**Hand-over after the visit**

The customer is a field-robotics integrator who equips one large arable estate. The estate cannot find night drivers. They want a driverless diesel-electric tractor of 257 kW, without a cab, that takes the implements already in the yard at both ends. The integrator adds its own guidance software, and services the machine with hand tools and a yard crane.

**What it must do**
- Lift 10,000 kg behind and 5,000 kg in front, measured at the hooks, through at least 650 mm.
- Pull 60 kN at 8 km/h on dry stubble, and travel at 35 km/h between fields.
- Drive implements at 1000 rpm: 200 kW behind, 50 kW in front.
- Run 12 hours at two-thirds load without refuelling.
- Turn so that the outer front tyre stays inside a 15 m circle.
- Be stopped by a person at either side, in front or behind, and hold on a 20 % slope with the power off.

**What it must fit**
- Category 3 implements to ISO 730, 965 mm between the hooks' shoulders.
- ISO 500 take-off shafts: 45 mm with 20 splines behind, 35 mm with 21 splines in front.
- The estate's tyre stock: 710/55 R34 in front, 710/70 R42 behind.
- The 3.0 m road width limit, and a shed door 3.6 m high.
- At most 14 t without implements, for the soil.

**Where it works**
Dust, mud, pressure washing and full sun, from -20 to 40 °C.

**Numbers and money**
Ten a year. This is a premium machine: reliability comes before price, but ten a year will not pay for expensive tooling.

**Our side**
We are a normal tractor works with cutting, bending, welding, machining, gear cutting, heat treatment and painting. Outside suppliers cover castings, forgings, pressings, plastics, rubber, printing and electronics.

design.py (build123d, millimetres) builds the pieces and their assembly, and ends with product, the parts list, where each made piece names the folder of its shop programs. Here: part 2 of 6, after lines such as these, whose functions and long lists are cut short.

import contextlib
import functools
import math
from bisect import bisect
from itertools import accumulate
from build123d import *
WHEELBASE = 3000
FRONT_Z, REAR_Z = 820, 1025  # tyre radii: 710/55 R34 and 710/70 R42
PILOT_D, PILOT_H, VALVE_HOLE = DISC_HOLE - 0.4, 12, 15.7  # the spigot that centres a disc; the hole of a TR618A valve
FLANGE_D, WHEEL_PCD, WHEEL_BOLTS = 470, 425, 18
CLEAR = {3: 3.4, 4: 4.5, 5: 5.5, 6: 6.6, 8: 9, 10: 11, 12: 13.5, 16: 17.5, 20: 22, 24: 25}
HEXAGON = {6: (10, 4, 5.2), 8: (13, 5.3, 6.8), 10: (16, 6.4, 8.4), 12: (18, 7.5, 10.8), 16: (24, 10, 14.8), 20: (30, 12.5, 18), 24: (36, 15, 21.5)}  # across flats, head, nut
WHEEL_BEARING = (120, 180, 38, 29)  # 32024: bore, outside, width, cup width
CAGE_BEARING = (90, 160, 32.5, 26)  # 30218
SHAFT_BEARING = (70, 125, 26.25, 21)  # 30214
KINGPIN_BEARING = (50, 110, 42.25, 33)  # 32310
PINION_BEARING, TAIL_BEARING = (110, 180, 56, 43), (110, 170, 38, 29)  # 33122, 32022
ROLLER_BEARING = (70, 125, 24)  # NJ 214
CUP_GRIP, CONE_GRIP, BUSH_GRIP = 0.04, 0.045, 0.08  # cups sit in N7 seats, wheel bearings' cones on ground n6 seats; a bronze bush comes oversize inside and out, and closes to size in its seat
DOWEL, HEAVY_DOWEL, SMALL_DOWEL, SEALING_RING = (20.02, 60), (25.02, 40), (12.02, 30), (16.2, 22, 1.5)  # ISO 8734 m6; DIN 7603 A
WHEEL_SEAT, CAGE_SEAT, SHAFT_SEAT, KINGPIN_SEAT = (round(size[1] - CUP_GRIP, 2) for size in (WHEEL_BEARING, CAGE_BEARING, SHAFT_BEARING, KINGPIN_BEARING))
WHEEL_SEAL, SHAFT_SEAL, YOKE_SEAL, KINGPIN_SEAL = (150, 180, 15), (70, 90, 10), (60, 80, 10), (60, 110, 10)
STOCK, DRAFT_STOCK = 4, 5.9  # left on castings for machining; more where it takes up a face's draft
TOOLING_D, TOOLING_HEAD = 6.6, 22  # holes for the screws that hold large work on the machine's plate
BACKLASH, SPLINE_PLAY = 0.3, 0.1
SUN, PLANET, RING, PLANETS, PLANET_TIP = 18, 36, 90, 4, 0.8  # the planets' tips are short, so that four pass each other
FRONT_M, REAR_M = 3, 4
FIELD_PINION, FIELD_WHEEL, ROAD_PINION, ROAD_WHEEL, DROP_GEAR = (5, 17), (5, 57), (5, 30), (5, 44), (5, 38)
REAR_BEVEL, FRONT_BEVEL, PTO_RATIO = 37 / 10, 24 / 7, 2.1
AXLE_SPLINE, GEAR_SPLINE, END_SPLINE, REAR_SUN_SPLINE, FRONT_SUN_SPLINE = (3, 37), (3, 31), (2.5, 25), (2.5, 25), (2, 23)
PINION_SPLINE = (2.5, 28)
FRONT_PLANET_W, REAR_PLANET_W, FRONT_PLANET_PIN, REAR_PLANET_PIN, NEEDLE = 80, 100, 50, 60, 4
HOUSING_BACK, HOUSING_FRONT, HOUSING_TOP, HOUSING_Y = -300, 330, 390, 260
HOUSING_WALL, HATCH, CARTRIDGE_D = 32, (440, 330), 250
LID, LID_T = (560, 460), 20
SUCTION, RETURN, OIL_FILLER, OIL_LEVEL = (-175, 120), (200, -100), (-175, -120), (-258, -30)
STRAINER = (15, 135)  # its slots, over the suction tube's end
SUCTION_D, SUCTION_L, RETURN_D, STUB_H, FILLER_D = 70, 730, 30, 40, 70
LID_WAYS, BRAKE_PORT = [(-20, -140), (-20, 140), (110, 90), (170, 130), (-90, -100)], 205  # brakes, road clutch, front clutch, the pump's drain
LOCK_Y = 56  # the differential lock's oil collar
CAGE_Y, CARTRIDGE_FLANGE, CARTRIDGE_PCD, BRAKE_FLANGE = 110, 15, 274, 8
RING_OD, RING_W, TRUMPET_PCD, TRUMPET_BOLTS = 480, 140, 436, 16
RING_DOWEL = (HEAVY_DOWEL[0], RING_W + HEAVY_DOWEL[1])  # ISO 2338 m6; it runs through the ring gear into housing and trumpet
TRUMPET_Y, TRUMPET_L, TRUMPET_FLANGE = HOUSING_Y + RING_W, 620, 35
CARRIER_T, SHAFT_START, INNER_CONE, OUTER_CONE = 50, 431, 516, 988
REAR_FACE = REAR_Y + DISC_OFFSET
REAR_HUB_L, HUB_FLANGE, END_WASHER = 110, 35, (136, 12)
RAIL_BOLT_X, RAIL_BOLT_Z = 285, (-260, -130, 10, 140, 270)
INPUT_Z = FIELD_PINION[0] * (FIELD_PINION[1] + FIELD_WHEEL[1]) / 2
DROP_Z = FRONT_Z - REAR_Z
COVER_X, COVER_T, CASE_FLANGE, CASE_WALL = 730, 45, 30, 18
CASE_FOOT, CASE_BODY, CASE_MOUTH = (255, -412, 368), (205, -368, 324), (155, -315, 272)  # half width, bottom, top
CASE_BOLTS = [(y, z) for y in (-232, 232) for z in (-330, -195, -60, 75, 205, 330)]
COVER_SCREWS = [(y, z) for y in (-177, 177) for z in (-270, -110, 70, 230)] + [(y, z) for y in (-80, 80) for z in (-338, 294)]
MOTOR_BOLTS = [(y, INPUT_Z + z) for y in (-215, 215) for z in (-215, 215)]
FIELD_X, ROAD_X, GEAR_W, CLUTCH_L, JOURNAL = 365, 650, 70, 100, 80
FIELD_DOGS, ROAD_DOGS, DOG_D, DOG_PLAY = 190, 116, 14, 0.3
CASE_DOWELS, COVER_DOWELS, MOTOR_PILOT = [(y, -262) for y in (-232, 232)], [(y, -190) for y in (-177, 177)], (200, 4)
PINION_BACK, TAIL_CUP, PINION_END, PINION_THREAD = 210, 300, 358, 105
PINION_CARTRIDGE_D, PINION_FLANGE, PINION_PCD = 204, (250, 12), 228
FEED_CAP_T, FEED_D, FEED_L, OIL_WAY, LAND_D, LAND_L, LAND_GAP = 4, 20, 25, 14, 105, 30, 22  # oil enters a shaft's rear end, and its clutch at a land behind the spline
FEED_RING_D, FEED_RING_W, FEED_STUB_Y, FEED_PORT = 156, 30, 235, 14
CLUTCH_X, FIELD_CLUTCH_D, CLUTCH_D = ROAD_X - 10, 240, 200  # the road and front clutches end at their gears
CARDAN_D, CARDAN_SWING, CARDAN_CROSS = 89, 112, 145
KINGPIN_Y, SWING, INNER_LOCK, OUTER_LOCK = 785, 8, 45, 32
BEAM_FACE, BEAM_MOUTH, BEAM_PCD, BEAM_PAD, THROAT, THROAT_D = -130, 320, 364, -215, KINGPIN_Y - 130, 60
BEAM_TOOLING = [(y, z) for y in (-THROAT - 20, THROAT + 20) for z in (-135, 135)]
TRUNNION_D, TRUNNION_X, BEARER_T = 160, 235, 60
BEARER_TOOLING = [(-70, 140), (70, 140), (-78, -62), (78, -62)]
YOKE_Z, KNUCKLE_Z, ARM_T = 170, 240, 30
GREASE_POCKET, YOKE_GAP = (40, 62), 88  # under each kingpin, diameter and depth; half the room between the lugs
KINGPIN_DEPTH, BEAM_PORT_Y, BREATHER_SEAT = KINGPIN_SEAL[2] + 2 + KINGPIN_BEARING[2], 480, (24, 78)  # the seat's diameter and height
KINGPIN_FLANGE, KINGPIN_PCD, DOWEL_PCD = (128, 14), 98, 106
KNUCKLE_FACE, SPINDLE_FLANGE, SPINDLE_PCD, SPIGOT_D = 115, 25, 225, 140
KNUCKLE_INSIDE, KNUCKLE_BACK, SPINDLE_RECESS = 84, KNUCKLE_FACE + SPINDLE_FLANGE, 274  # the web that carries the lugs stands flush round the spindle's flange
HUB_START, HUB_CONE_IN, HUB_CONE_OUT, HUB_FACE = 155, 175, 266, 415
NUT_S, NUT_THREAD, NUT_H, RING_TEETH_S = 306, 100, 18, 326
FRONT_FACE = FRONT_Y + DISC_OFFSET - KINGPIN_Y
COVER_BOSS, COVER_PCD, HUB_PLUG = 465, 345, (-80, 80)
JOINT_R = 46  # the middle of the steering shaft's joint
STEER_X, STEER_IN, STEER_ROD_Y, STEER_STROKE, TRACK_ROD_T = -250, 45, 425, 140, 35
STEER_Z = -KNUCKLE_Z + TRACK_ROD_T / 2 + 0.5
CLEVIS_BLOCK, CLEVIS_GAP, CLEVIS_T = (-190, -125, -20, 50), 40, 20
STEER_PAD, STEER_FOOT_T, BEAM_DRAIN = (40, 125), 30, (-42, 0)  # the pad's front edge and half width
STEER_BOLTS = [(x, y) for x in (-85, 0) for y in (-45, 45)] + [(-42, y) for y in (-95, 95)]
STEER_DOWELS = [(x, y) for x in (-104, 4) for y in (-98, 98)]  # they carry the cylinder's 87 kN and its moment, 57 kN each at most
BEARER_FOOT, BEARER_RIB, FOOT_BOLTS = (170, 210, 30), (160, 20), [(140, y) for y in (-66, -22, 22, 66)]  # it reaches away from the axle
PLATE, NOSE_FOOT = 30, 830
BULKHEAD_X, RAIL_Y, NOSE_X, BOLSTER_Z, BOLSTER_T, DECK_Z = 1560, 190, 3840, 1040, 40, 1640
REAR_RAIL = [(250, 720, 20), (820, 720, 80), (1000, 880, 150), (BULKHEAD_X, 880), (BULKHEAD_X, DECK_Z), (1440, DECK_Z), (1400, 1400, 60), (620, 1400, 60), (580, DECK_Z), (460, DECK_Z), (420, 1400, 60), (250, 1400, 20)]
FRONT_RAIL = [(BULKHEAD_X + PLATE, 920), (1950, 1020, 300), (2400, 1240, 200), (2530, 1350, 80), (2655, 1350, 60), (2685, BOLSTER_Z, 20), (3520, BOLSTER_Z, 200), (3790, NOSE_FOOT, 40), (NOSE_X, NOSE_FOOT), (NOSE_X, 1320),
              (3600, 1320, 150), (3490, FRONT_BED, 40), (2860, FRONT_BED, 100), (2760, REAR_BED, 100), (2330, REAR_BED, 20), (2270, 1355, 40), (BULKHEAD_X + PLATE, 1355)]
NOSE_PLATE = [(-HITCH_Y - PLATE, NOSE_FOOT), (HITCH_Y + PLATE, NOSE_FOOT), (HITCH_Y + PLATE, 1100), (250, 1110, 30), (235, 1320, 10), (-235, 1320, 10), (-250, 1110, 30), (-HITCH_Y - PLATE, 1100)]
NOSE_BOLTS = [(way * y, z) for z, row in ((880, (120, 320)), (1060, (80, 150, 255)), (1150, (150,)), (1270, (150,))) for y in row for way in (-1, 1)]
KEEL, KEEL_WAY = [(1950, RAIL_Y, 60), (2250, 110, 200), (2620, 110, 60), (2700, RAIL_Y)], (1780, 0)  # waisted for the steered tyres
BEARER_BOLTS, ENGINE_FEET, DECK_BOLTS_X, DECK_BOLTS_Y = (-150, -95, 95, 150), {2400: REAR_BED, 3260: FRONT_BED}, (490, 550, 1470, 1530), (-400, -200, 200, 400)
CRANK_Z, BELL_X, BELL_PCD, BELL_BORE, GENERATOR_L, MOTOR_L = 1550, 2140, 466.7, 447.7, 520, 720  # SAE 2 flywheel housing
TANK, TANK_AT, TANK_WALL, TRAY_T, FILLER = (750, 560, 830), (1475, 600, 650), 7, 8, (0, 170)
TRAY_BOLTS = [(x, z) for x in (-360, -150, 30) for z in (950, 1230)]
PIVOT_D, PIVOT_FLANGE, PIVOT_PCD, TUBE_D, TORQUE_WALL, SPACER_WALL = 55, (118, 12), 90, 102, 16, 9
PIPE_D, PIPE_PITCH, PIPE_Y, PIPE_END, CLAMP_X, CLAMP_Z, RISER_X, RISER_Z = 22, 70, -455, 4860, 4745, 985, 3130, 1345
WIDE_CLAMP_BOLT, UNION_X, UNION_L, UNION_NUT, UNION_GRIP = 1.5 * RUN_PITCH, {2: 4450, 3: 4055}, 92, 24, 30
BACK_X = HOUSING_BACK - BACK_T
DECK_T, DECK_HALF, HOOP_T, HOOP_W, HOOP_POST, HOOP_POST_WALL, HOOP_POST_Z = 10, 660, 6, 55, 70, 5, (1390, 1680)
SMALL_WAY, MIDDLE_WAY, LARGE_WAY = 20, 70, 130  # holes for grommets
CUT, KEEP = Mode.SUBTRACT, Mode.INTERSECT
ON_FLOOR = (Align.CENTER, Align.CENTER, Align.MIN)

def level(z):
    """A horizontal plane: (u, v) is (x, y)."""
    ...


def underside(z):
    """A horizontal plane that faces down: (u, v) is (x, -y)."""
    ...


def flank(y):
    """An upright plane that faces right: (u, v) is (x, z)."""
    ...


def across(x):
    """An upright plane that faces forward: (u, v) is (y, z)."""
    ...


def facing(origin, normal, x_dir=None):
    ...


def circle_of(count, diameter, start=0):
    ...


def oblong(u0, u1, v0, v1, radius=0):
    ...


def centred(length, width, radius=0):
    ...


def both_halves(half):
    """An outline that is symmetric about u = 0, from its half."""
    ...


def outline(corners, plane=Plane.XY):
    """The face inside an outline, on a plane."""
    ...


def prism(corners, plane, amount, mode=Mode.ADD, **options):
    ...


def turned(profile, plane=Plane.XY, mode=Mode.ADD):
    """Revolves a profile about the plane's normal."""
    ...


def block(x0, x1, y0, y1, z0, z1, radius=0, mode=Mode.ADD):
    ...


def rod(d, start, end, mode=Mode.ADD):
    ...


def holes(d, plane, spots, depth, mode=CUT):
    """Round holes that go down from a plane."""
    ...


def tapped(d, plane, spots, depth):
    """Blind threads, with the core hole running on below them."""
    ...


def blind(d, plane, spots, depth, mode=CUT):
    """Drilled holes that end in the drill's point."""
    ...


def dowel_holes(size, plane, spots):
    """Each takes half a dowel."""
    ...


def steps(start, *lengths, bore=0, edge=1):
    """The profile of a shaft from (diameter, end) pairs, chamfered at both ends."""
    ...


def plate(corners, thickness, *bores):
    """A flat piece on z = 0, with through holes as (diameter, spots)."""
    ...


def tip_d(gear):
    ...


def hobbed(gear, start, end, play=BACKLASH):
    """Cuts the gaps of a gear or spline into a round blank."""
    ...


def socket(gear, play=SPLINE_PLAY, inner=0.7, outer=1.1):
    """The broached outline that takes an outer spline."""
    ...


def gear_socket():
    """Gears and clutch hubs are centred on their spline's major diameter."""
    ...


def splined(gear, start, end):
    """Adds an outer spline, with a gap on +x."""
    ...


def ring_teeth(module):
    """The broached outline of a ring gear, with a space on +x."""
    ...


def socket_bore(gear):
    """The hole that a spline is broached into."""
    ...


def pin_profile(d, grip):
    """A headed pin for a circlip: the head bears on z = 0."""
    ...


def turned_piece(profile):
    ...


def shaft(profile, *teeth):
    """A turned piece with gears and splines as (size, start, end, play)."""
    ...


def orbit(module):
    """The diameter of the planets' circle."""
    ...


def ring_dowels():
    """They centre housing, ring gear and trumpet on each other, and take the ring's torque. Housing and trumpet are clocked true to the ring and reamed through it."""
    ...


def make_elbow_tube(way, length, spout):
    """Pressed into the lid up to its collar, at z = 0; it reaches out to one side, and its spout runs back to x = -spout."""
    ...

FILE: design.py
def make_suction_tube():
    """Its lower end is a strainer, whose gauze is undrawn."""
    with BuildPart() as suction:
        add(make_elbow_tube(1, SUCTION_L, 75))
        rod(SUCTION_D - 2, (0, 0, -SUCTION_L), (0, 0, 3 - SUCTION_L))
        extrude([outline(oblong(-9, 9, *(z - SUCTION_L for z in STRAINER)), Plane.XZ.rotated((0, 0, 45 + 90 * k))) for k in range(2)], SUCTION_D, both=True, mode=CUT)
    return suction.part


def filler_spout():
    """It ends behind the rear plate, where a hand reaches it."""
    return OIL_FILLER[0] - BACK_X + 80


def make_oil_cap():
    return turned_piece([(0, -25), (30, -25), (33, -18), (33, 0), (42, 0), (42, 22, 6), (0, 22)])


def bevel_gear(radius, mate, back):
    """A bevel gear's pitch cone about z, from its toe to its back; its apex is the origin."""
    return [(0, 0.68 * mate + 0.4), (0.68 * radius, 0.68 * mate + 0.4), (radius, mate + 0.4), (radius, back), (0, back)]


def differential(crown, ratio, half, trunnion, spline):
    """Crown wheel, cage, spider and side gears about y, drawn with the lock engaged."""
    with BuildPart() as cage:
        turned(bevel_gear(crown, crown / ratio, crown / ratio + 25), flank(0))
        turned([(0, -half), (0.3 * crown, -half), (0.55 * crown, -0.6 * half, 20), (0.55 * crown, half * 0.72), (0.3 * crown, half), (0, half)], flank(0))
        prism(centred(0.62 * crown, 0.6 * half, 12), level(-crown * 0.6), 1.2 * crown, CUT)
        for way in (-1, 1):
            turned([(0, 12), (0.16 * crown, 12), (0.3 * crown, 0.3 * half), (0.3 * crown, 0.4 * half), (0, 0.4 * half)], facing((0, 0, 0), (0, way, 0)))
        rod(26, (-0.5 * crown, 0, 0), (0.5 * crown, 0, 0))
        rod(trunnion[0], (0, -trunnion[1], 0), (0, trunnion[1], 0))
        for way in (-1, 1):
            prism(socket(spline), facing((0, way * 30, 0), (0, way, 0), (-way, 0, 0)), trunnion[1], CUT)
    return cage.part


def make_rear_differential():
    with BuildPart() as cage:
        add(differential(200, REAR_BEVEL, CAGE_Y, (CAGE_BEARING[0] + 0.03, CAGE_Y + CAGE_BEARING[2]), REAR_SUN_SPLINE))
        turned(oblong(104, 120, -6.1, 6.1), flank(LOCK_Y), CUT)
    return cage.part


def lock_tube_z():
    """How far the lock's feed tube stands above the axle, to sit in the lid as the other sits in the range case."""
    return HOUSING_TOP + LID_T - CASE_BODY[0] - 5


def make_lock_collar():
    """It rides in a groove of the cage and leads oil to the lock's piston; the feed tube in its port keeps it still."""
    mouth = lock_tube_z() + FEED_RING_D / 2
    with BuildPart() as collar:
        turned(oblong(110.1, 128, -15, 15), flank(LOCK_Y))
        turned(oblong(104.1, 112, -6, 6), flank(LOCK_Y))
        rod(24, (0, LOCK_Y, 120), (0, LOCK_Y, mouth))
        holes(16, level(mouth), [(0, LOCK_Y)], FEED_PORT)
        holes(8, level(mouth), [(0, LOCK_Y)], mouth - 100)
    return collar.part


def make_rear_bevel_pinion():
    """Its shank carries two bearings and their nut, and takes the output shaft's end."""
    nut = TAIL_CUP + TAIL_BEARING[2]
    with BuildPart() as pinion:
        turned(bevel_gear(200 / REAR_BEVEL - 0.3, 200, PINION_BACK))
        turned(steps(PINION_BACK - 8, (132, PINION_BACK), (PINION_BEARING[0] + CONE_GRIP, nut - 2), (PINION_THREAD, PINION_END)))
        holes(JOURNAL + 0.04, level(PINION_END), [(0, 0)], PINION_END - PINION_BACK - 65)
        prism(socket(PINION_SPLINE), level(PINION_BACK), 65, CUT)
    return pinion.part


def pinion_cartridge_profile():
    """Its two bearings stand back to back, the larger one right behind the pinion's teeth."""
    cup, top, body, flange = PINION_BACK + PINION_BEARING[2], HOUSING_FRONT + PINION_FLANGE[1], PINION_CARTRIDGE_D / 2 - 0.02, PINION_FLANGE[0] / 2
    start, (large, small) = cup - PINION_BEARING[3] - 2, ((size[1] - CUP_GRIP) / 2 for size in (PINION_BEARING, TAIL_BEARING))
    return [(large, start), (body - 1, start), (body, start + 1), (body, HOUSING_FRONT), (flange, HOUSING_FRONT), (flange, top - 1), (flange - 1, top), (small, top), (small, TAIL_CUP), (77, TAIL_CUP), (77, cup), (large, cup)]


def make_pinion_cartridge():
    with BuildPart() as cartridge:
        turned(pinion_cartridge_profile())
        holes(CLEAR[10], level(HOUSING_FRONT + PINION_FLANGE[1]), circle_of(12, PINION_PCD, 15), PINION_FLANGE[1])
    return cartridge.part


def cartridge_profile():
    seat, top = CAGE_Y + CAGE_BEARING[2], HOUSING_Y + CARTRIDGE_FLANGE
    return [(CAGE_SEAT / 2, CAGE_Y + 5), (97, CAGE_Y + 5), (CARTRIDGE_D / 2 - 0.08, seat + 5), (CARTRIDGE_D / 2 - 0.08, HOUSING_Y), (148, HOUSING_Y), (148, top - 1), (147, top), (111, top), (111, seat + 25), (71, seat + 25), (71, seat), (CAGE_SEAT / 2, seat)]


def make_bearing_cartridge():
    with BuildPart() as cup:
        turned(cartridge_profile())
        holes(CLEAR[12], level(HOUSING_Y + CARTRIDGE_FLANGE), circle_of(8, CARTRIDGE_PCD, 22.5), CARTRIDGE_FLANGE)
        rod(12, (0, 105, BRAKE_PORT), (0, 130, BRAKE_PORT), CUT)  # way to the brake's port
    return cup.part


def make_brake_housing():
    face = HOUSING_Y + CARTRIDGE_FLANGE
    with BuildPart() as brake:
        turned([(45, 175), (110.9, 175), (110.9, face), (148, face), (148, face + BRAKE_FLANGE), (45, face + BRAKE_FLANGE), (45, 240), (100, 240), (100, 190), (45, 190)])
        holes(CLEAR[12], level(face + BRAKE_FLANGE), circle_of(8, CARTRIDGE_PCD, 22.5), BRAKE_FLANGE)
    return brake.part


def make_brake_discs():
    with BuildPart() as discs:
        rod(84, (0, 0, 180), (0, 0, 245))
        for z in (190.1, 204.7, 219.3, 233.9):
            rod(196, (0, 0, z), (0, 0, z + 6))
        prism(socket(REAR_SUN_SPLINE), level(180), 65, CUT)
    return discs.part


def rear_sun():
    start, sun = TRUMPET_Y - REAR_PLANET_W, (REAR_M, SUN)
    return (steps(30, (tip_d(REAR_SUN_SPLINE), 250), (56, start), (tip_d(sun), TRUMPET_Y), (30, SHAFT_START - END_WASHER[1] - HEXAGON[24][1] - 0.5)),
            (REAR_SUN_SPLINE, 30, 250, SPLINE_PLAY), (sun, start, TRUMPET_Y, BACKLASH))


def make_rear_sun_shaft():
    return shaft(*rear_sun())


def make_rear_ring_gear():
    with BuildPart() as ring:
        Cylinder(RING_OD / 2, RING_W, align=ON_FLOOR)
        holes(CLEAR[20], level(RING_W), circle_of(TRUMPET_BOLTS, TRUMPET_PCD), RING_W)
        holes(round(RING_DOWEL[0]), level(RING_W), ring_dowels(), RING_W)
        prism(ring_teeth(REAR_M), Plane.XY, RING_W, CUT)
    return ring.part


def carrier_profile():
    face, bore = TRUMPET_Y + 0.5, socket_bore(AXLE_SPLINE) / 2
    return [(70, face), (146, face), (147, face + 1), (147, face + CARRIER_T - 1), (146, face + CARRIER_T), (73, face + CARRIER_T), (73, INNER_CONE - 1), (72, INNER_CONE), (bore, INNER_CONE), (bore, SHAFT_START), (70, SHAFT_START)]


def make_rear_carrier():
    with BuildPart() as carrier:
        turned(carrier_profile())
        holes(REAR_PLANET_PIN, level(TRUMPET_Y + 0.5 + CARRIER_T), circle_of(PLANETS, orbit(REAR_M)), CARRIER_T)
        prism(socket(AXLE_SPLINE), level(SHAFT_START), INNER_CONE - SHAFT_START, CUT)
    return carrier.part


def axle_shaft():
    inner, outer, spline = INNER_CONE - 22, REAR_FACE - REAR_HUB_L + 22, tip_d(AXLE_SPLINE)
    return (steps(SHAFT_START, (spline, inner), (102, INNER_CONE), (WHEEL_BEARING[0] + CONE_GRIP, OUTER_CONE), (WHEEL_SEAL[0], OUTER_CONE + 45), (140, REAR_FACE - REAR_HUB_L), (102, outer), (spline, REAR_FACE)),
            (AXLE_SPLINE, SHAFT_START, inner, SPLINE_PLAY), (AXLE_SPLINE, outer, REAR_FACE, SPLINE_PLAY))


def make_axle_shaft():
    profile, *splines = axle_shaft()
    with BuildPart() as axle:
        turned(profile)
        tapped(24, level(REAR_FACE), [(0, 0)], 48)
        tapped(24, facing((0, 0, SHAFT_START), (0, 0, -1)), [(0, 0)], 48)
        for spline in splines:
            hobbed(*spline)
    return axle.part


def make_end_washer():
    return turned_piece(steps(0, END_WASHER, bore=CLEAR[24]))


def trumpet_seats():
    """Depth of the bearing seats from the flange and from the nose."""
    return INNER_CONE + WHEEL_BEARING[2] - TRUMPET_Y, TRUMPET_Y + TRUMPET_L - OUTER_CONE + WHEEL_BEARING[2]


@functools.cache
def trumpet_mould():
    """Stands on its nose; parted at the flange's face."""
    end = TRUMPET_L + STOCK
    with BuildPart() as rib:
        prism([(100, 60), (182, 60), (178, 110, 20), (113, 420), (100, 420)], Plane.XZ, 15, both=True)
        prism(centred(500, 28), level(60), 360, KEEP, taper=1.1)
    with BuildPart() as outside:
        turned([(0, -STOCK), (RING_OD / 2 + 1, -STOCK), (RING_OD / 2, TRUMPET_FLANGE, 6), (190, TRUMPET_FLANGE, 10), (186, 95, 40), (122, 175, 60), (110, end, 2), (0, end)])
        for k in range(4):
            add(rib.part.rotate(Axis.Z, 90 * k + 33.75))
    with BuildPart() as prints:
        turned([(0, -60), (160, -60), (162, -STOCK), (0, -STOCK)])
        turned([(0, end), (83, end), (80, end + 60), (0, end + 60)])
    with BuildPart() as core:
        turned([(0, -STOCK), (162, -STOCK), (160, 85, 20), (83, 118, 6), (83, end), (0, end)])
        add(prints.part)
    return outside.part, core.part, prints.part


def make_trumpet():
    outside, core, _ = trumpet_mould()
    inner, outer = trumpet_seats()
    with BuildPart() as trumpet:
        add(outside)
        add(core, mode=CUT)
        block(-300, 300, -300, 300, 0, TRUMPET_L, mode=KEEP)
        holes(WHEEL_SEAT, level(inner), [(0, 0)], inner)
        holes(WHEEL_SEAT, level(TRUMPET_L), [(0, 0)], outer)
        holes(CLEAR[20], level(TRUMPET_FLANGE), circle_of(TRUMPET_BOLTS, TRUMPET_PCD), TRUMPET_FLANGE)
        dowel_holes(HEAVY_DOWEL, underside(0), ring_dowels())
    return trumpet.part


@functools.cache
def rear_hub_mould():
    """The wheel's face is z = 0 and the parting."""
    with BuildPart() as outside:
        turned([(43, PILOT_H + STOCK), (PILOT_D / 2 + 2, PILOT_H + STOCK), (PILOT_D / 2 + 3, STOCK), (FLANGE_D / 2 + 1, STOCK), (FLANGE_D / 2, -HUB_FLANGE, 10), (150, -HUB_FLANGE, 60), (98, -55, 20), (94, -REAR_HUB_L - STOCK, 2), (46, -REAR_HUB_L - STOCK), (42, STOCK)])
    return outside.part, None, None


def make_rear_hub():
    with BuildPart() as hub:
        add(rear_hub_mould()[0])
        block(-300, 300, -300, 300, -REAR_HUB_L, PILOT_H, mode=KEEP)
        turned(oblong(PILOT_D / 2, 300, 0, PILOT_H), mode=CUT)
        holes(20, Plane.XY, circle_of(WHEEL_BOLTS, WHEEL_PCD), HUB_FLANGE)
        prism(socket(AXLE_SPLINE), level(-REAR_HUB_L), REAR_HUB_L + PILOT_H, CUT)
    return hub.part


# ======== Range box. z runs forward and is the tractor's x.


def case_outline(size, radius, less=0):
    half, low, high = size
    return oblong(less - half, half - less, low + less, high - less, radius)


@functools.cache
def range_case_mould():
    """Parted at the rear flange's face."""
    start, end = HOUSING_FRONT - STOCK, COVER_X + STOCK
    with BuildPart() as outside:
        prism(case_outline(CASE_FOOT, 40), level(start), CASE_FLANGE + STOCK, taper=1.5)
        prism(case_outline(CASE_BODY, 70), level(HOUSING_FRONT + CASE_FLANGE), end - HOUSING_FRONT - CASE_FLANGE, taper=1.1)
        fillet(outside.faces().filter_by(Plane.XY).sort_by(Axis.Z)[1].inner_wires()[0].edges(), 6)
    with BuildPart() as prints:
        prism(case_outline(CASE_BODY, 55, CASE_WALL), level(start), -60, taper=3)
        prism(case_outline(CASE_MOUTH, 70), level(end), 60, taper=3)
    with BuildPart() as core:
        prism(case_outline(CASE_BODY, 55, CASE_WALL), level(start), end - start - 42, taper=1.1)
        prism(case_outline(CASE_MOUTH, 70), level(start), end - start)
        add(prints.part)
    return outside.part, core.part, prints.part


def make_range_case():
    outside, core, _ = range_case_mould()
    with BuildPart() as case:
        add(outside)
        add(core, mode=CUT)
        block(-500, 500, -500, 500, HOUSING_FRONT, COVER_X, mode=KEEP)
        holes(CLEAR[20], level(HOUSING_FRONT + CASE_FLANGE), CASE_BOLTS, CASE_FLANGE)
        holes(round(HEAVY_DOWEL[0]), level(HOUSING_FRONT + CASE_FLANGE), CASE_DOWELS, CASE_FLANGE)
        tapped(16, level(COVER_X), COVER_SCREWS, 26)
        dowel_holes(HEAVY_DOWEL, level(COVER_X), COVER_DOWELS)
        rod(FEED_D, (150, 0, feed_ring_x()), (FEED_STUB_Y, 0, feed_ring_x()), CUT)
    return case.part


def cover_outline():
    return oblong(-HOUSING_Y, HOUSING_Y, -372, INPUT_Z + 250, 30)


def make_range_cover():
    inside, outside = facing((0, 0, 0), (0, 0, -1), (-1, 0, 0)), level(COVER_T)
    with BuildPart() as cover:
        prism(cover_outline(), Plane.XY, COVER_T)
        for depth, spots in ((SHAFT_BEARING[2], [(0, INPUT_Z), (0, DROP_Z)]), (ROLLER_BEARING[2], [(0, 0)])):
            holes(SHAFT_SEAT, inside, spots, depth)
            holes(SHAFT_BEARING[1] - 15, inside, spots, depth + 4)
        holes(round(HEAVY_DOWEL[0]), outside, COVER_DOWELS, COVER_T)
        holes(MOTOR_PILOT[0], outside, [(0, INPUT_Z)], MOTOR_PILOT[1])
        holes(SHAFT_SEAL[1], inside, [(0, INPUT_Z), (0, DROP_Z)], COVER_T)
        holes(CLEAR[16], outside, COVER_SCREWS, COVER_T)
        holes(26, outside, COVER_SCREWS, 17)
        holes(20, outside, MOTOR_BOLTS, COVER_T)
        for way in (-1, 1):
            tapped(20, facing((way * HOUSING_Y, 0, COVER_T / 2), (way, 0, 0), (0, 1, 0)), [(z, 0) for z in RAIL_BOLT_Z], 28)
    return cover.part


def feed_ring_x():
    return FIELD_X + GEAR_W + CLUTCH_L + FEED_RING_W / 2


def land_x():
    """The middle of the land at which a clutch takes its oil from the shaft."""
    return CLUTCH_X - CLUTCH_L - LAND_GAP - LAND_L / 2


def range_shafts():
    """Profile and teeth of the three shafts."""
    seat, big, small = SHAFT_BEARING[0] + 0.02, tip_d(GEAR_SPLINE), tip_d(END_SPLINE)
    first, field_end, hub_end, clutch = HOUSING_FRONT - SHAFT_BEARING[2] + 1, FIELD_X + GEAR_W, FIELD_X + GEAR_W + CLUTCH_L, CLUTCH_X - CLUTCH_L
    land, clutch_seat = land_x() - LAND_L / 2, [(LAND_D, clutch - LAND_GAP), (82, clutch), (big, CLUTCH_X), (JOURNAL, COVER_X)]
    return {
        "input": (steps(first, (seat, HOUSING_FRONT), (82, 338), (70, FIELD_X), (tip_d(FIELD_PINION), field_end), (70, land), *clutch_seat, (seat, 765), (56, 785), (small, 860)),
                  (FIELD_PINION, FIELD_X, field_end, BACKLASH), (GEAR_SPLINE, clutch, CLUTCH_X, SPLINE_PLAY), (END_SPLINE, 785, 860, SPLINE_PLAY)),
        "output": (steps(PINION_BACK, (tip_d(PINION_SPLINE), 270), (63, 290), (JOURNAL, field_end), (big, hub_end - 10), (82, hub_end + 25), (big, COVER_X), (seat, COVER_X + ROLLER_BEARING[2])),
                   (PINION_SPLINE, PINION_BACK, 270, SPLINE_PLAY), (GEAR_SPLINE, field_end, hub_end - 10, SPLINE_PLAY), (GEAR_SPLINE, hub_end + 25, COVER_X, SPLINE_PLAY)),
        "drop": (steps(first, (seat, HOUSING_FRONT), (82, land), *clutch_seat, (seat, 790), (56, 810), (small, 880)),
                 (GEAR_SPLINE, clutch, CLUTCH_X, SPLINE_PLAY), (END_SPLINE, 810, 880, SPLINE_PLAY)),
    }


def drilled_shaft(name):
    """Oil goes in at its rear end, through the feed cap's spigot, and comes out at the land."""
    profile, *teeth = range_shafts()[name]
    end = profile[0][1]
    with BuildPart() as piece:
        turned(profile)
        blind(FEED_D, underside(end), [(0, 0)], FEED_L + 2)
        blind(OIL_WAY, underside(end), [(0, 0)], land_x() + OIL_WAY / 2 - end)
        rod(OIL_WAY / 2, (0, 0, land_x()), (LAND_D, 0, land_x()), CUT)
        for cut in teeth:
            hobbed(*cut)
    return piece.part


def feed_cap_profile():
    """It is clamped under a bearing's cup; its spigot seals in the shaft by a gap of 0.05."""
    cup = HOUSING_FRONT - SHAFT_BEARING[2]
    return steps(cup - 20, (SHAFT_BEARING[1] - 15.2, cup - FEED_CAP_T), (SHAFT_BEARING[1] - 0.2, cup), (FEED_D - 0.1, cup + FEED_L), bore=8)


def make_feed_cap():
    with BuildPart() as cap:
        turned(feed_cap_profile())
        tapped(12, underside(feed_cap_profile()[0][1]), [(0, 0)], 12)
    return cap.part


def make_input_shaft():
    return drilled_shaft("input")


def make_output_shaft():
    return shaft(*range_shafts()["output"])


def make_drop_shaft():
    return drilled_shaft("drop")


def range_gears():
    """Profile and teeth of the four wheels."""
    idle, road_end = JOURNAL + 2 * NEEDLE, ROAD_X + GEAR_W
    loose = lambda gear: (steps(CLUTCH_X + 0.1, (tip_d(gear), road_end), (115, COVER_X - 0.1), bore=idle), (gear, CLUTCH_X + 0.1, road_end, BACKLASH))
    return {
        "field wheel": (steps(PINION_END + 0.1, (115, FIELD_X), (tip_d(FIELD_WHEEL), FIELD_X + GEAR_W), bore=idle), (FIELD_WHEEL, FIELD_X, FIELD_X + GEAR_W, BACKLASH)),
        "road pinion": loose(ROAD_PINION),
        "road wheel": (steps(feed_ring_x() + FEED_RING_W / 2, (120, ROAD_X), (tip_d(ROAD_WHEEL), road_end), (115, COVER_X), bore=socket_bore(GEAR_SPLINE)), (ROAD_WHEEL, ROAD_X, road_end, BACKLASH)),
        "drop gear": loose(DROP_GEAR),
    }


def make_field_wheel():
    profile, teeth = range_gears()["field wheel"]
    with BuildPart() as wheel:
        turned(profile)
        blind(DOG_D, level(FIELD_X + GEAR_W), circle_of(6, FIELD_DOGS), 24)
        hobbed(*teeth)
    return wheel.part


def clutched_wheel(name):
    profile, teeth = range_gears()[name]
    with BuildPart() as wheel:
        turned(profile)
        blind(DOG_D, underside(CLUTCH_X + 0.1), circle_of(6, ROAD_DOGS), 24)
        hobbed(*teeth)
    return wheel.part


def make_road_pinion():
    return clutched_wheel("road pinion")


def make_road_wheel():
    profile, teeth = range_gears()["road wheel"]
    with BuildPart() as wheel:
        turned(profile)
        prism(gear_socket(), Plane.XY, COVER_X, CUT)
        hobbed(*teeth)
    return wheel.part


def make_drop_gear():
    return clutched_wheel("drop gear")


def make_clutch_drum(d, dogs):
    """Lies on the gear's face at z = 0 and drives it by six dogs."""
    with BuildPart() as drum:
        turned([(50, 0), (d / 2, 0), (d / 2, CLUTCH_L - 4), (d / 2 - 22, CLUTCH_L - 4), (d / 2 - 22, 14), (50, 14)])
        holes(DOG_D - DOG_PLAY, Plane.XY, circle_of(6, dogs), 20, Mode.ADD)
    return drum.part


def make_clutch_hub(d, boss, sleeve=0):
    """Its sleeve lies round the shaft's land, and takes the oil in a groove; the way on to the piston is undrawn."""
    end, land = CLUTCH_L + boss, LAND_D / 2 + 0.05
    with BuildPart() as hub:
        turned([(0, 14.05), (d / 2 - 22.05, 14.05), (d / 2 - 22.05, CLUTCH_L - 6), (55, CLUTCH_L - 6), (55, end), (0, end)])
        if sleeve:
            turned([(land, end - 10), (62, end - 10), (62, end + sleeve), (land, end + sleeve)])
            turned(oblong(land, land + 2, end + sleeve / 2 - 4, end + sleeve / 2 + 4), mode=CUT)
        prism(gear_socket(), Plane.XY, end, CUT)
    return hub.part


def closed_clutch(d, dogs, *hub):
    with BuildPart() as clutch:
        add(make_clutch_drum(d, dogs))
        turned(oblong(55, d / 2 - 20, 12, CLUTCH_L - 6))
        add(make_clutch_hub(d, *hub))
    return clutch.part


def make_field_clutch():
    return closed_clutch(FIELD_CLUTCH_D, FIELD_DOGS, FEED_RING_W)


def make_front_clutch():
    """It is open on the road and in tight turns, and closed for pulling and braking."""
    return closed_clutch(CLUTCH_D, ROAD_DOGS, LAND_GAP, LAND_L)


def make_feed_ring():
    """It stands still on the field clutch's boss; the feed tube enters it along x."""
    with BuildPart() as ring:
        turned(oblong(55.05, FEED_RING_D / 2, 1 - FEED_RING_W / 2, FEED_RING_W / 2 - 1))
        turned(oblong(55, 57, -4, 4), mode=CUT)
        rod(16, (FEED_RING_D / 2 - FEED_PORT, 0, 0), (FEED_RING_D, 0, 0), CUT)
        rod(8, (0, 0, 0), (FEED_RING_D, 0, 0), CUT)
    return ring.part


def make_feed_tube():
    wall = CASE_BODY[0]
    return turned_piece(steps(FEED_RING_D / 2 - FEED_PORT, (16.02, wall - 25), (FEED_D + 0.04, wall + 5), (14, FEED_STUB_Y), bore=8))


def shaft_spans():
    """The outer ends of the propeller shaft and of the take-off shaft."""
    return (790, WHEELBASE - 330), (HOUSING_BACK + 10, BELL_X - GENERATOR_L - 10)


def make_cardan_shaft(start, end):
    """Along z. Its two crosses and its sliding spline take up the frame's twist; they are drawn straight, and as one with it."""
    length, ear = end - start, CARDAN_SWING / 2 - 6
    with BuildPart() as yoke:
        turned(steps(0, (CARDAN_D, CARDAN_CROSS - 42)))
        rod(CARDAN_D, (0, 0, CARDAN_CROSS + 42), (0, 0, CARDAN_CROSS + 80))
        for turn, way in ((0, 1), (90, -1)):
            fork = level(CARDAN_CROSS).rotated((0, 0, turn))
            extrude([outline(oblong(side * (ear - 18), side * ear, -22, 22), fork.offset(-way * 55)) for side in (-1, 1)], 80, dir=(0, 0, way))
            rod(30, *(fork.from_local_coords((side * (ear + 2), 0)) for side in (-1, 1)))
        prism(socket(END_SPLINE), Plane.XY, 92, CUT)
    with BuildPart() as cardan:
        turned(steps(CARDAN_CROSS + 70, (CARDAN_D + 15, 520), (CARDAN_D, length - CARDAN_CROSS - 70), bore=CARDAN_D - 10))
        add([yoke.part, Pos(0, 0, length) * Rot(180, 0, 0) * yoke.part])
    return cardan.part


# ======== Front axle


def swing_pad():
    """The pad that meets the frame rail at full swing, as (y, z)."""
    turn, high = math.radians(SWING), BOLSTER_Z - FRONT_Z
    return [(y * math.cos(turn) + high * math.sin(turn), high * math.cos(turn) - y * math.sin(turn)) for y in (RAIL_Y - 10, RAIL_Y + PLATE + 10)]


@functools.cache
def beam_mould():
    """Parted at x = 0, with the open back of the bowl up."""
    nose, back, neck = TRUNNION_X + BEARER_T + 5 + STOCK, BEAM_FACE - STOCK, THROAT_D / 2 - 3.5
    (y0, z0), (y1, z1) = swing_pad()
    with BuildPart() as outside:
        turned([(0, back), (200, back), (205, 0), (200, 110, 70), (102, 190, 30), (100, TRUNNION_X + 1.5), (TRUNNION_D / 2 + 5, TRUNNION_X + 1.5), (TRUNNION_D / 2 + 3, nose), (0, nose)], Plane.YZ)
        for reach in (back, STEER_PAD[0]):
            prism(oblong(-STEER_PAD[1], STEER_PAD[1], BEAM_PAD - DRAFT_STOCK, -130, 12), Plane.YZ, reach, taper=1.5)
        for way in (-1, 1):
            turned([(0, 100), (122, 100), (118, 230, 200), (82, 400, 200), (80, THROAT - 20), (0, THROAT - 20)], facing((0, 0, 0), (0, way, 0), (0, 0, 1)))
            half = [(THROAT - 95, 60), (THROAT + 20, YOKE_Z + 6, 60), (KINGPIN_Y + 78, YOKE_Z + 6, 10), (KINGPIN_Y + 78, YOKE_GAP, 10), (THROAT + 6, YOKE_GAP, 30)]
            yoke = [(way * c[0], *c[1:]) for c in half + [(c[0], -c[1], *c[2:]) for c in half[::-1]]]
            add(extrude(outline(yoke, Plane.YZ), 72, both=True, taper=1.5, mode=Mode.PRIVATE) & Solid.extrude(outline(oblong(-76, 76, -KINGPIN_Y - 74, KINGPIN_Y + 74, 75.9), level(-200)), (0, 0, 400)))
            prism([(way * y0, z0, 6), (way * y1, z1, 6), (way * (y1 + 25), 70), (way * (y0 - 15), 70)], Plane.YZ, 35, both=True, taper=2)
    with BuildPart() as prints:
        turned([(0, back - 60), (BEAM_MOUTH / 2 - 7, back - 60), (BEAM_MOUTH / 2 - STOCK, back), (0, back)], Plane.YZ)
        for way in (-1, 1):
            turned([(0, THROAT - 10), (neck, THROAT - 10), (neck, THROAT + 75), (0, THROAT + 95)], facing((0, 0, 0), (0, way, 0), (0, 0, 1)))
    with BuildPart() as core:
        turned([(0, back), (BEAM_MOUTH / 2 - STOCK, back), (BEAM_MOUTH / 2 - STOCK, BEAM_FACE + 32), (180, BEAM_FACE + 50, 15), (178, 100, 55), (58, 190, 30), (55, nose - 30, 20), (0, nose - 30)], Plane.YZ)
        for way in (-1, 1):
            turned([(0, 100), (98, 100), (95, 225, 200), (60, 395, 200), (58, THROAT - 70, 15), (neck, THROAT - 50), (neck, THROAT - 10), (0, THROAT - 10)], facing((0, 0, 0), (0, way, 0), (0, 0, 1)))
        add(prints.part)
    return outside.part, core.part, prints.part


def make_axle_beam():
    outside, core, _ = beam_mould()
    nose, pad = TRUNNION_X + BEARER_T + 5, underside(BEAM_PAD)
    lugs, kingpins = (level(YOKE_Z), underside(-YOKE_Z)), [(0, way * KINGPIN_Y) for way in (-1, 1)]
    with BuildPart() as beam:
        add(outside)
        add(core, mode=CUT)
        block(BEAM_FACE, nose, -900, 900, BEAM_PAD, 300, mode=KEEP)
        with BuildPart(mode=CUT):
            turned(oblong(TRUNNION_D / 2 - 0.05, 130, TRUNNION_X - 2.5, nose), Plane.YZ)
            holes(BEAM_MOUTH, across(BEAM_FACE + 40), [(0, 0)], 40, Mode.ADD)
            holes(TOOLING_D, across(100), BEAM_TOOLING, 200, Mode.ADD)
            holes(16, pad, [BEAM_DRAIN], 45, Mode.ADD)
            rod(16, (-100, -BEAM_PORT_Y, 0), (0, -BEAM_PORT_Y, 0))  # filler, at the oil's level
            rod(10, (0, BEAM_PORT_Y, 0), (0, BEAM_PORT_Y, 100))  # breather
            holes(BREATHER_SEAT[0], level(100), [(0, BEAM_PORT_Y)], 100 - BREATHER_SEAT[1], Mode.ADD)
            for way in (-1, 1):
                turned([(0, -54), (THROAT_D / 2, -36), (THROAT_D / 2, 10), (0, 10)], facing((0, way * THROAT, 0), (0, way, 0)))
            for lug in lugs:
                extrude([outline(oblong(-100, 100, y - 170, y + 170), lug) for _, y in kingpins], 10)
                for d, depth in ((KINGPIN_SEAT, KINGPIN_DEPTH), (KINGPIN_BEARING[1] - 12, KINGPIN_DEPTH + 6), (8, YOKE_Z - YOKE_GAP + 1)):
                    holes(d, lug, kingpins, depth, Mode.ADD)
                blind(GREASE_POCKET[0], lug, kingpins, GREASE_POCKET[1], Mode.ADD)
        tapped(16, facing((BEAM_FACE, 0, 0), (-1, 0, 0), (0, -1, 0)), circle_of(12, BEAM_PCD, 15), 26)
        tapped(20, pad, STEER_BOLTS, 28)
        dowel_holes(HEAVY_DOWEL, pad, STEER_DOWELS)
    return beam.part


def make_axle_gear_case():
    with BuildPart() as case:
        turned([(35.1, -310), (TRUNNION_D / 2 - 0.05, -310), (TRUNNION_D / 2 - 0.05, 2.5 - TRUNNION_X), (100, 2.5 - TRUNNION_X), (104, -205), (158, BEAM_FACE - 22), (200, BEAM_FACE - 22), (200, BEAM_FACE), (BEAM_MOUTH / 2 - 0.1, BEAM_FACE),
                (BEAM_MOUTH / 2 - 0.1, BEAM_FACE + 10), (148, BEAM_FACE + 10), (140, -148), (35.1, -150)], Plane.YZ)
        for way in (-1, 1):
            prism([(-149, -65), (62, -65, 60), (62, 65, 60), (-149, 65)], flank(way * 102 + 14), 28)
        rod(80.1, (0, -130, 0), (0, 130, 0), CUT)
        holes(CLEAR[16], across(BEAM_FACE), circle_of(12, BEAM_PCD, 15), 22)
    return case.part


def make_front_differential():
    return differential(132, FRONT_BEVEL, 86, (80, 116), FRONT_SUN_SPLINE)


def make_front_bevel_pinion():
    """z runs rearward from the axle."""
    with BuildPart() as pinion:
        turned(bevel_gear(132 / FRONT_BEVEL - 0.3, 132, 149.9))
        turned(steps(140, (70, 310.1), (88, 330), (56, 350)))
        splined(END_SPLINE, 350, 420)
    return pinion.part


def bearer_outline():
    top = BOLSTER_Z - FRONT_Z
    return [(-120, -120, 110), (120, -120, 110), (122, 60, 150), (RAIL_Y - 10, top - 60, 30), (RAIL_Y - 10, top), (10 - RAIL_Y, top), (10 - RAIL_Y, top - 60, 30), (-122, 60, 150)]


def make_axle_bearer():
    with BuildPart() as bearer:
        add(plate(bearer_outline(), BEARER_T, (TRUNNION_D + 5, [(0, 0)]), (TOOLING_D, BEARER_TOOLING)))
        tapped(20, facing((0, BOLSTER_Z - FRONT_Z, BEARER_T / 2), (0, 1, 0), (1, 0, 0)), [(y, 0) for y in BEARER_BOLTS], 36)
    return bearer.part


def make_bearer_foot():
    """Welded to a bearer's top, it takes the axle's pull and braking to the bolster; x runs away from the axle."""
    length, width, thickness = BEARER_FOOT
    return plate([(0, -width / 2), (length, -width / 2, 20), (length, width / 2, 20), (0, width / 2)], thickness, (20, FOOT_BOLTS))


def make_bearer_rib():
    """(u, v) is (away from the axle, down from the foot)."""
    reach, depth = FOOT_BOLTS[0][0] - 25, BEARER_RIB[0]
    return plate([(0, 0), (reach, 0), (reach, 15), (15, depth), (0, depth)], BEARER_RIB[1])

# Pieces on the knuckle have z outward from the kingpin and y up.


def make_half_shaft():
    """It ends in the joint's middle, on the kingpin's axis; the crosses inside are undrawn."""
    start = 30.3 - KINGPIN_Y
    with BuildPart() as half:
        turned(steps(start + 100, (41, start + 115), (49.95, -95), (42, 0)))
        Sphere(JOINT_R)
        splined(FRONT_SUN_SPLINE, start, start + 100)
    return half.part


def make_outer_yoke():
    with BuildPart() as yoke:
        turned([(0, -10), (58, -10), (64, -4), (64, 46), (40, 76), (40, KNUCKLE_FACE - 4), (29.97, KNUCKLE_FACE - 4), (29.97, 175), (0, 175)])
        Sphere(JOINT_R + 0.05, mode=CUT)
        prism(socket(FRONT_SUN_SPLINE), level(112), 70, CUT)
    return yoke.part


@functools.cache
def knuckle_mould():
    """The back is up, and is the parting; a core leaves the spindle's recess and bore."""
    top, high = KNUCKLE_BACK + STOCK, KNUCKLE_Z + DRAFT_STOCK
    seat, recess, bore = KNUCKLE_FACE + STOCK, SPINDLE_RECESS / 2 - STOCK, SPIGOT_D / 2 - 5
    with BuildPart() as lugs:
        prism([(-78, -78, 72), (78, -78, 72), (84, top), (-84, top)], flank(high), 2 * high)
        prism([(-high, top), (high, top), (high - 4, -90), (4 - high, -90)], across(-100), 200, KEEP)
        prism([(-176, KNUCKLE_INSIDE, 25), (176, KNUCKLE_INSIDE, 25), (182, -100), (-182, -100)], across(-100), 200, CUT)
    with BuildPart() as outside:
        prism(both_halves([(88, -high, 8), (150, -70, 120), (150, 70, 120), (88, high, 8)]), level(top), KNUCKLE_INSIDE - top, taper=1.5)
        add(lugs.part)
    with BuildPart() as prints:
        turned([(0, top), (100, top), (97, top + 50), (0, top + 50)])
        turned([(0, KNUCKLE_INSIDE - 50), (bore - 3, KNUCKLE_INSIDE - 50), (bore, KNUCKLE_INSIDE), (0, KNUCKLE_INSIDE)])
    with BuildPart() as core:
        turned([(0, KNUCKLE_INSIDE), (bore, KNUCKLE_INSIDE), (bore + 1, seat), (recess - 1, seat, 6), (recess, top), (0, top)])
        add(prints.part)
    return outside.part, core.part, prints.part


def make_knuckle():
    with BuildPart() as knuckle:
        add(knuckle_mould()[0])
        add(knuckle_mould()[1], mode=CUT)
        block(-200, 200, -KNUCKLE_Z, KNUCKLE_Z, -100, KNUCKLE_BACK, mode=KEEP)
        holes(SPINDLE_RECESS, level(KNUCKLE_BACK), [(0, 0)], SPINDLE_FLANGE)
        holes(SPIGOT_D, level(KNUCKLE_FACE), [(0, 0)], 36)
        holes(16, level(KNUCKLE_FACE), circle_of(10, SPINDLE_PCD), 31)
        for up in (-1, 1):
            lug = facing((0, up * KNUCKLE_Z, 0), (0, up, 0), (1, 0, 0))
            holes(KINGPIN_BEARING[0] + 10, lug, [(0, 0)], 66)
            holes(16, lug, circle_of(4, KINGPIN_PCD, 45), 30)
            holes(14, lug, circle_of(4, KINGPIN_PCD, 45), 66)
        # The dowels carry the steering torque. They are caught between this step and the kingpin's flange, and are driven out through the small hole.
        blind(20, flank(-KNUCKLE_Z), circle_of(4, DOWEL_PCD), DOWEL[1] - ARM_T + 1)
        holes(10, flank(-KNUCKLE_Z), circle_of(4, DOWEL_PCD), 66)
    return knuckle.part


def kingpin_profile():
    """The flange bears on z = 0; the shoulder sets the bearing."""
    shoulder = ARM_T + KNUCKLE_Z - YOKE_Z + KINGPIN_DEPTH - KINGPIN_BEARING[2]
    return steps(-KINGPIN_FLANGE[1], (KINGPIN_FLANGE[0], 0), (KINGPIN_BEARING[0] + 9.95, shoulder), (KINGPIN_BEARING[0] + 0.02, shoulder + KINGPIN_BEARING[2]))


def make_kingpin():
    with BuildPart() as pin:
        turned(kingpin_profile())
        holes(CLEAR[16], Plane.XY, circle_of(4, KINGPIN_PCD, 45), KINGPIN_FLANGE[1])
    return pin.part


def kingpin_holes():
    return (KINGPIN_BEARING[0] + 10, [(0, 0)]), (CLEAR[16], circle_of(4, KINGPIN_PCD, 45))


def make_steering_arm():
    """(u, v) is (x, inward)."""
    corners = [(72, -72, 60), (72, 72, 60), (-90, 72, 200), (STEER_X - 38, STEER_IN + 40, 36), (STEER_X - 38, STEER_IN - 36, 34), (-70, -72, 120)]
    return plate(corners, ARM_T, *kingpin_holes(), (20, circle_of(4, DOWEL_PCD)), (35, [(STEER_X, STEER_IN)]))


def make_clevis_block():
    return plate(oblong(*CLEVIS_BLOCK, 6), CLEVIS_GAP)


def make_clevis_strap():
    """Lies over the track rod, so that its pin is held at both ends."""
    _, front, outer, inner = CLEVIS_BLOCK
    return plate([(front - 8, outer + 8, 6), (front - 8, inner - 8, 6), (STEER_X - 36, STEER_IN + 44, 30), (STEER_X - 36, STEER_IN - 38, 30)], CLEVIS_T, (35, [(STEER_X, STEER_IN)]))


def track_rod_length():
    return KINGPIN_Y - STEER_IN - STEER_ROD_Y


def make_track_rod():
    end = track_rod_length()
    half = [(-34, 34, 33), (30, 34, 40), (70, 20, 80), (end - 70, 20, 80), (end - 30, 34, 40), (end + 34, 34, 33)]
    return plate(half + [(u, -v, r) for u, v, r in half[::-1]], TRACK_ROD_T, (35, [(0, 0), (end, 0)]))


def steering_grip():
    return ARM_T + CLEVIS_GAP + CLEVIS_T


def make_steering_pin():
    return turned_piece(pin_profile(35, steering_grip()))


def make_steering_barrel():
    """A through-rod cylinder about y, with a foot that is dowelled and bolted under the axle's bowl."""
    foot, under = BEAM_PAD - STEER_Z, lambda spots: [(x - STEER_X, y) for x, y in spots]
    with BuildPart() as barrel:
        rod(105, (0, -190, 0), (0, 190, 0))
        block(30, STEER_PAD[0] - STEER_X, -STEER_PAD[1], STEER_PAD[1], foot - STEER_FOOT_T, foot, 12)
        holes(CLEAR[20], level(foot), under([*STEER_BOLTS, BEAM_DRAIN]), STEER_FOOT_T)
        holes(round(HEAVY_DOWEL[0]), level(foot), under(STEER_DOWELS), STEER_FOOT_T)
        for way in (-1, 1):
            rod(30, (-40, way * 160, 0), (-66, way * 160, 0))
        rod(90.1, (0, -STEER_STROKE - 22, 0), (0, STEER_STROKE + 22, 0), CUT)
        rod(50.1, (0, -190, 0), (0, 190, 0), CUT)
    return barrel.part


def make_steering_rod():
    grip = steering_grip()
    with BuildPart() as ram:
        rod(50, (0, 50 - STEER_ROD_Y, 0), (0, STEER_ROD_Y - 50, 0))
        rod(90, (0, -20, 0), (0, 20, 0))
        for way in (-1, 1):
            prism([(-32, way * (STEER_ROD_Y - 56)), (32, way * (STEER_ROD_Y - 56)), (32, way * (STEER_ROD_Y + 32), 31), (-32, way * (STEER_ROD_Y + 32), 31)], level(-grip / 2), grip)
            prism([(u, v + way * STEER_ROD_Y) for u, v, _ in centred(80, 80)], level(-TRACK_ROD_T / 2 - 0.5), TRACK_ROD_T + 1, CUT)
        holes(35, level(grip / 2), [(0, -STEER_ROD_Y), (0, STEER_ROD_Y)], grip)
    return ram.part


def spindle():
    """The seal of the steering shaft sits in its inner end."""
    spline, start, seal = HUB_CONE_OUT + 21, KNUCKLE_FACE - 3, YOKE_SEAL[1] / 2
    bore, *outside = steps(start, (SPIGOT_D - 0.05, KNUCKLE_FACE), (270, KNUCKLE_FACE + SPINDLE_FLANGE), (WHEEL_SEAL[0], HUB_CONE_IN), (WHEEL_BEARING[0] + CONE_GRIP, HUB_CONE_OUT), (102, spline),
                           (tip_d(AXLE_SPLINE), NUT_S - 1), (NUT_THREAD - 3, NUT_S + 4), (NUT_THREAD, NUT_S + NUT_H + 2), bore=65)
    return [(bore[0], start + YOKE_SEAL[2]), (seal, start + YOKE_SEAL[2]), (seal, start), *outside], (AXLE_SPLINE, spline, NUT_S - 1, SPLINE_PLAY)


def make_spindle():
    profile, spline = spindle()
    with BuildPart() as stub:
        turned(profile)
        holes(CLEAR[16], level(KNUCKLE_FACE + SPINDLE_FLANGE), circle_of(10, SPINDLE_PCD), SPINDLE_FLANGE)
        hobbed(*spline)
    return stub.part


@functools.cache
def front_hub_mould():
    """The bell opens upward; parted at the flange's face."""
    top, foot = HUB_FACE + STOCK, HUB_START - STOCK
    with BuildPart() as outside:
        turned([(0, top), (FLANGE_D / 2 + 1, top), (FLANGE_D / 2, HUB_FACE - HUB_FLANGE, 10), (182, HUB_FACE - HUB_FLANGE, 16), (178, 256, 25), (118, 236, 15), (114, foot, 2), (0, foot)])
    with BuildPart() as prints:
        turned([(0, top), (160, top), (157, top + 50), (0, top + 50)])
        turned([(0, foot - 50), (77, foot - 50), (80, foot), (0, foot)])
    with BuildPart() as core:
        turned([(0, foot), (80, foot), (84, 274, 4), (156, 276, 8), (160, top), (0, top)])
        add(prints.part)
    return outside.part, core.part, prints.part


def make_front_hub():
    with BuildPart() as hub:
        add(front_hub_mould()[0])
        add(front_hub_mould()[1], mode=CUT)
        block(-300, 300, -300, 300, HUB_START, HUB_FACE, mode=KEEP)
        turned(oblong(0, WHEEL_SEAT / 2, HUB_START, HUB_CONE_IN + WHEEL_BEARING[2]), mode=CUT)
        turned(oblong(0, WHEEL_SEAT / 2, HUB_CONE_OUT - WHEEL_BEARING[2], HUB_FACE), mode=CUT)
        holes(20, level(HUB_FACE), circle_of(WHEEL_BOLTS, WHEEL_PCD), HUB_FLANGE)
        tapped(10, level(HUB_FACE), circle_of(12, COVER_PCD, 15), 20)
        dowel_holes(SMALL_DOWEL, level(HUB_FACE), circle_of(2, COVER_PCD))
    return hub.part


def front_ring_profile():
    bore, tips, end = socket_bore(AXLE_SPLINE) / 2, FRONT_M * (RING - 2) / 2 - 0.5, HUB_FACE - 1
    return [(bore, HUB_CONE_OUT), (73, HUB_CONE_OUT), (74, HUB_CONE_OUT + 1), (74, 286), (146, 286), (148, 288), (148, end - 1), (147, end), (tips, end), (tips, RING_TEETH_S), (140, RING_TEETH_S), (140, 314), (tips, 314), (tips, NUT_S), (bore, NUT_S)]


def make_front_ring_gear():
    with BuildPart() as ring:
        turned(front_ring_profile())
        holes(25, level(NUT_S), circle_of(6, 204), NUT_S - 286)
        prism(socket(AXLE_SPLINE), level(HUB_CONE_OUT), NUT_S - HUB_CONE_OUT, CUT)
        prism(ring_teeth(FRONT_M), level(RING_TEETH_S), HUB_FACE - RING_TEETH_S, CUT)
    return ring.part


def front_sun():
    start, end, sun = HUB_FACE - 0.5 - FRONT_PLANET_W, HUB_FACE - 0.5, (FRONT_M, SUN)
    return steps(112, (tip_d(FRONT_SUN_SPLINE), 175), (40, 195), (44, start), (tip_d(sun), end)), (FRONT_SUN_SPLINE, 112, 175, SPLINE_PLAY), (sun, start, end, BACKLASH)


def make_front_sun_shaft():
    return shaft(*front_sun())


@functools.cache
def hub_cover_mould():
    """The inner face is up, and is the parting."""
    face, pilot = HUB_FACE - STOCK, FRONT_FACE + PILOT_H + STOCK
    with BuildPart() as outside:
        turned([(0, face), (FLANGE_D / 2 + 1, face), (FLANGE_D / 2, FRONT_FACE + STOCK), (PILOT_D / 2 + 3, FRONT_FACE + STOCK), (PILOT_D / 2 + 2, pilot), (143, pilot), (138, COVER_BOSS + STOCK, 3), (0, COVER_BOSS + STOCK)])
    return outside.part, None, None


def make_hub_cover():
    """It is also the planet carrier, and centres the wheel."""
    pilot = FRONT_FACE + PILOT_H
    with BuildPart() as cover:
        add(hub_cover_mould()[0])
        block(-300, 300, -300, 300, HUB_FACE, COVER_BOSS, mode=KEEP)
        turned([(150, COVER_BOSS), (150, pilot), (PILOT_D / 2, pilot), (PILOT_D / 2, FRONT_FACE), (300, FRONT_FACE), (300, COVER_BOSS)], mode=CUT)
        holes(FRONT_PLANET_PIN, level(COVER_BOSS), circle_of(PLANETS, orbit(FRONT_M)), COVER_BOSS - HUB_FACE)
        holes(CLEAR[20], level(FRONT_FACE), circle_of(WHEEL_BOLTS, WHEEL_PCD), FRONT_FACE - HUB_FACE)
        holes(CLEAR[10], level(pilot), circle_of(12, COVER_PCD, 15), pilot - HUB_FACE)
        holes(round(SMALL_DOWEL[0]), level(pilot), circle_of(2, COVER_PCD), pilot - HUB_FACE)  # through, to be reamed with the hub
        holes(16, level(COVER_BOSS), [HUB_PLUG], COVER_BOSS - HUB_FACE)
    return cover.part


# ======== Frame. Upright plates are drawn in the tractor's (x, z) or (y, z).


def top_edge(z, thickness):
    """The upper edge of an upright plate."""
    return facing((0, z, thickness / 2), (0, 1, 0), (1, 0, 0))


def rail_bolts():
    return [(x, REAR_Z + z) for x in (RAIL_BOLT_X, COVER_X + COVER_T / 2) for z in RAIL_BOLT_Z]


def make_rear_rail():
    with BuildPart() as rail:
        add(plate(REAR_RAIL, PLATE, (CLEAR[20], rail_bolts()), (16, [(TANK_AT[0] + x, z) for x, z in TRAY_BOLTS])))
        tapped(12, top_edge(DECK_Z, PLATE), [(x, 0) for x in DECK_BOLTS_X], 24)
    return rail.part


def make_bulkhead():
    return plate(oblong(-HOUSING_Y - PLATE, HOUSING_Y + PLATE, 880, 1400), PLATE, (200, [(0, 1150)]))


def hoop_bolts():
    """Where the two hoops at the hood's seam are bolted to their posts, as (y, z)."""
    return [(way * (RAIL_Y + PLATE + HOOP_POST / 2), z) for way in (-1, 1) for z in (1590, 1650)]


def make_front_rail():
    with BuildPart() as rail:
        add(plate(FRONT_RAIL, PLATE, (8, [(RISER_X + way * WIDE_CLAMP_BOLT, RISER_Z) for way in (-1, 1)])))
        for x, bed in ENGINE_FEET.items():
            tapped(16, top_edge(bed, PLATE), [(u, 0) for u, y in engine_bolts(x) if y > 0], 30)
    return rail.part


def bearer_x():
    return [WHEELBASE + way * (TRUNNION_X + BEARER_T / 2) for way in (-1, 1)]


def bearer_foot_bolts():
    return [(x + way * (BEARER_T / 2 + u), y) for way, x in zip((-1, 1), bearer_x()) for u, y in FOOT_BOLTS]


def make_bolster():
    """It runs back to the bulkhead as a keel under the rails' notch."""
    half = [(BULKHEAD_X + PLATE, RAIL_Y), *KEEL, (NOSE_X, RAIL_Y)]
    return plate(half + [(c[0], -c[1], *c[2:]) for c in half[::-1]], BOLSTER_T, (CLEAR[20], [(x, y) for x in bearer_x() for y in BEARER_BOLTS] + bearer_foot_bolts()), (LARGE_WAY, [KEEL_WAY]))


def make_nose_plate():
    return plate(NOSE_PLATE, PLATE, (20, NOSE_BOLTS))


def make_hitch_back_plate():
    return plate(NOSE_PLATE, PLATE, (CLEAR[20], NOSE_BOLTS))


# ======== Front hitch


def pivot_holes(at):
    return (PIVOT_D, [at]), (12, [(at[0] + u, at[1] + v) for u, v in circle_of(4, PIVOT_PCD, 45)])
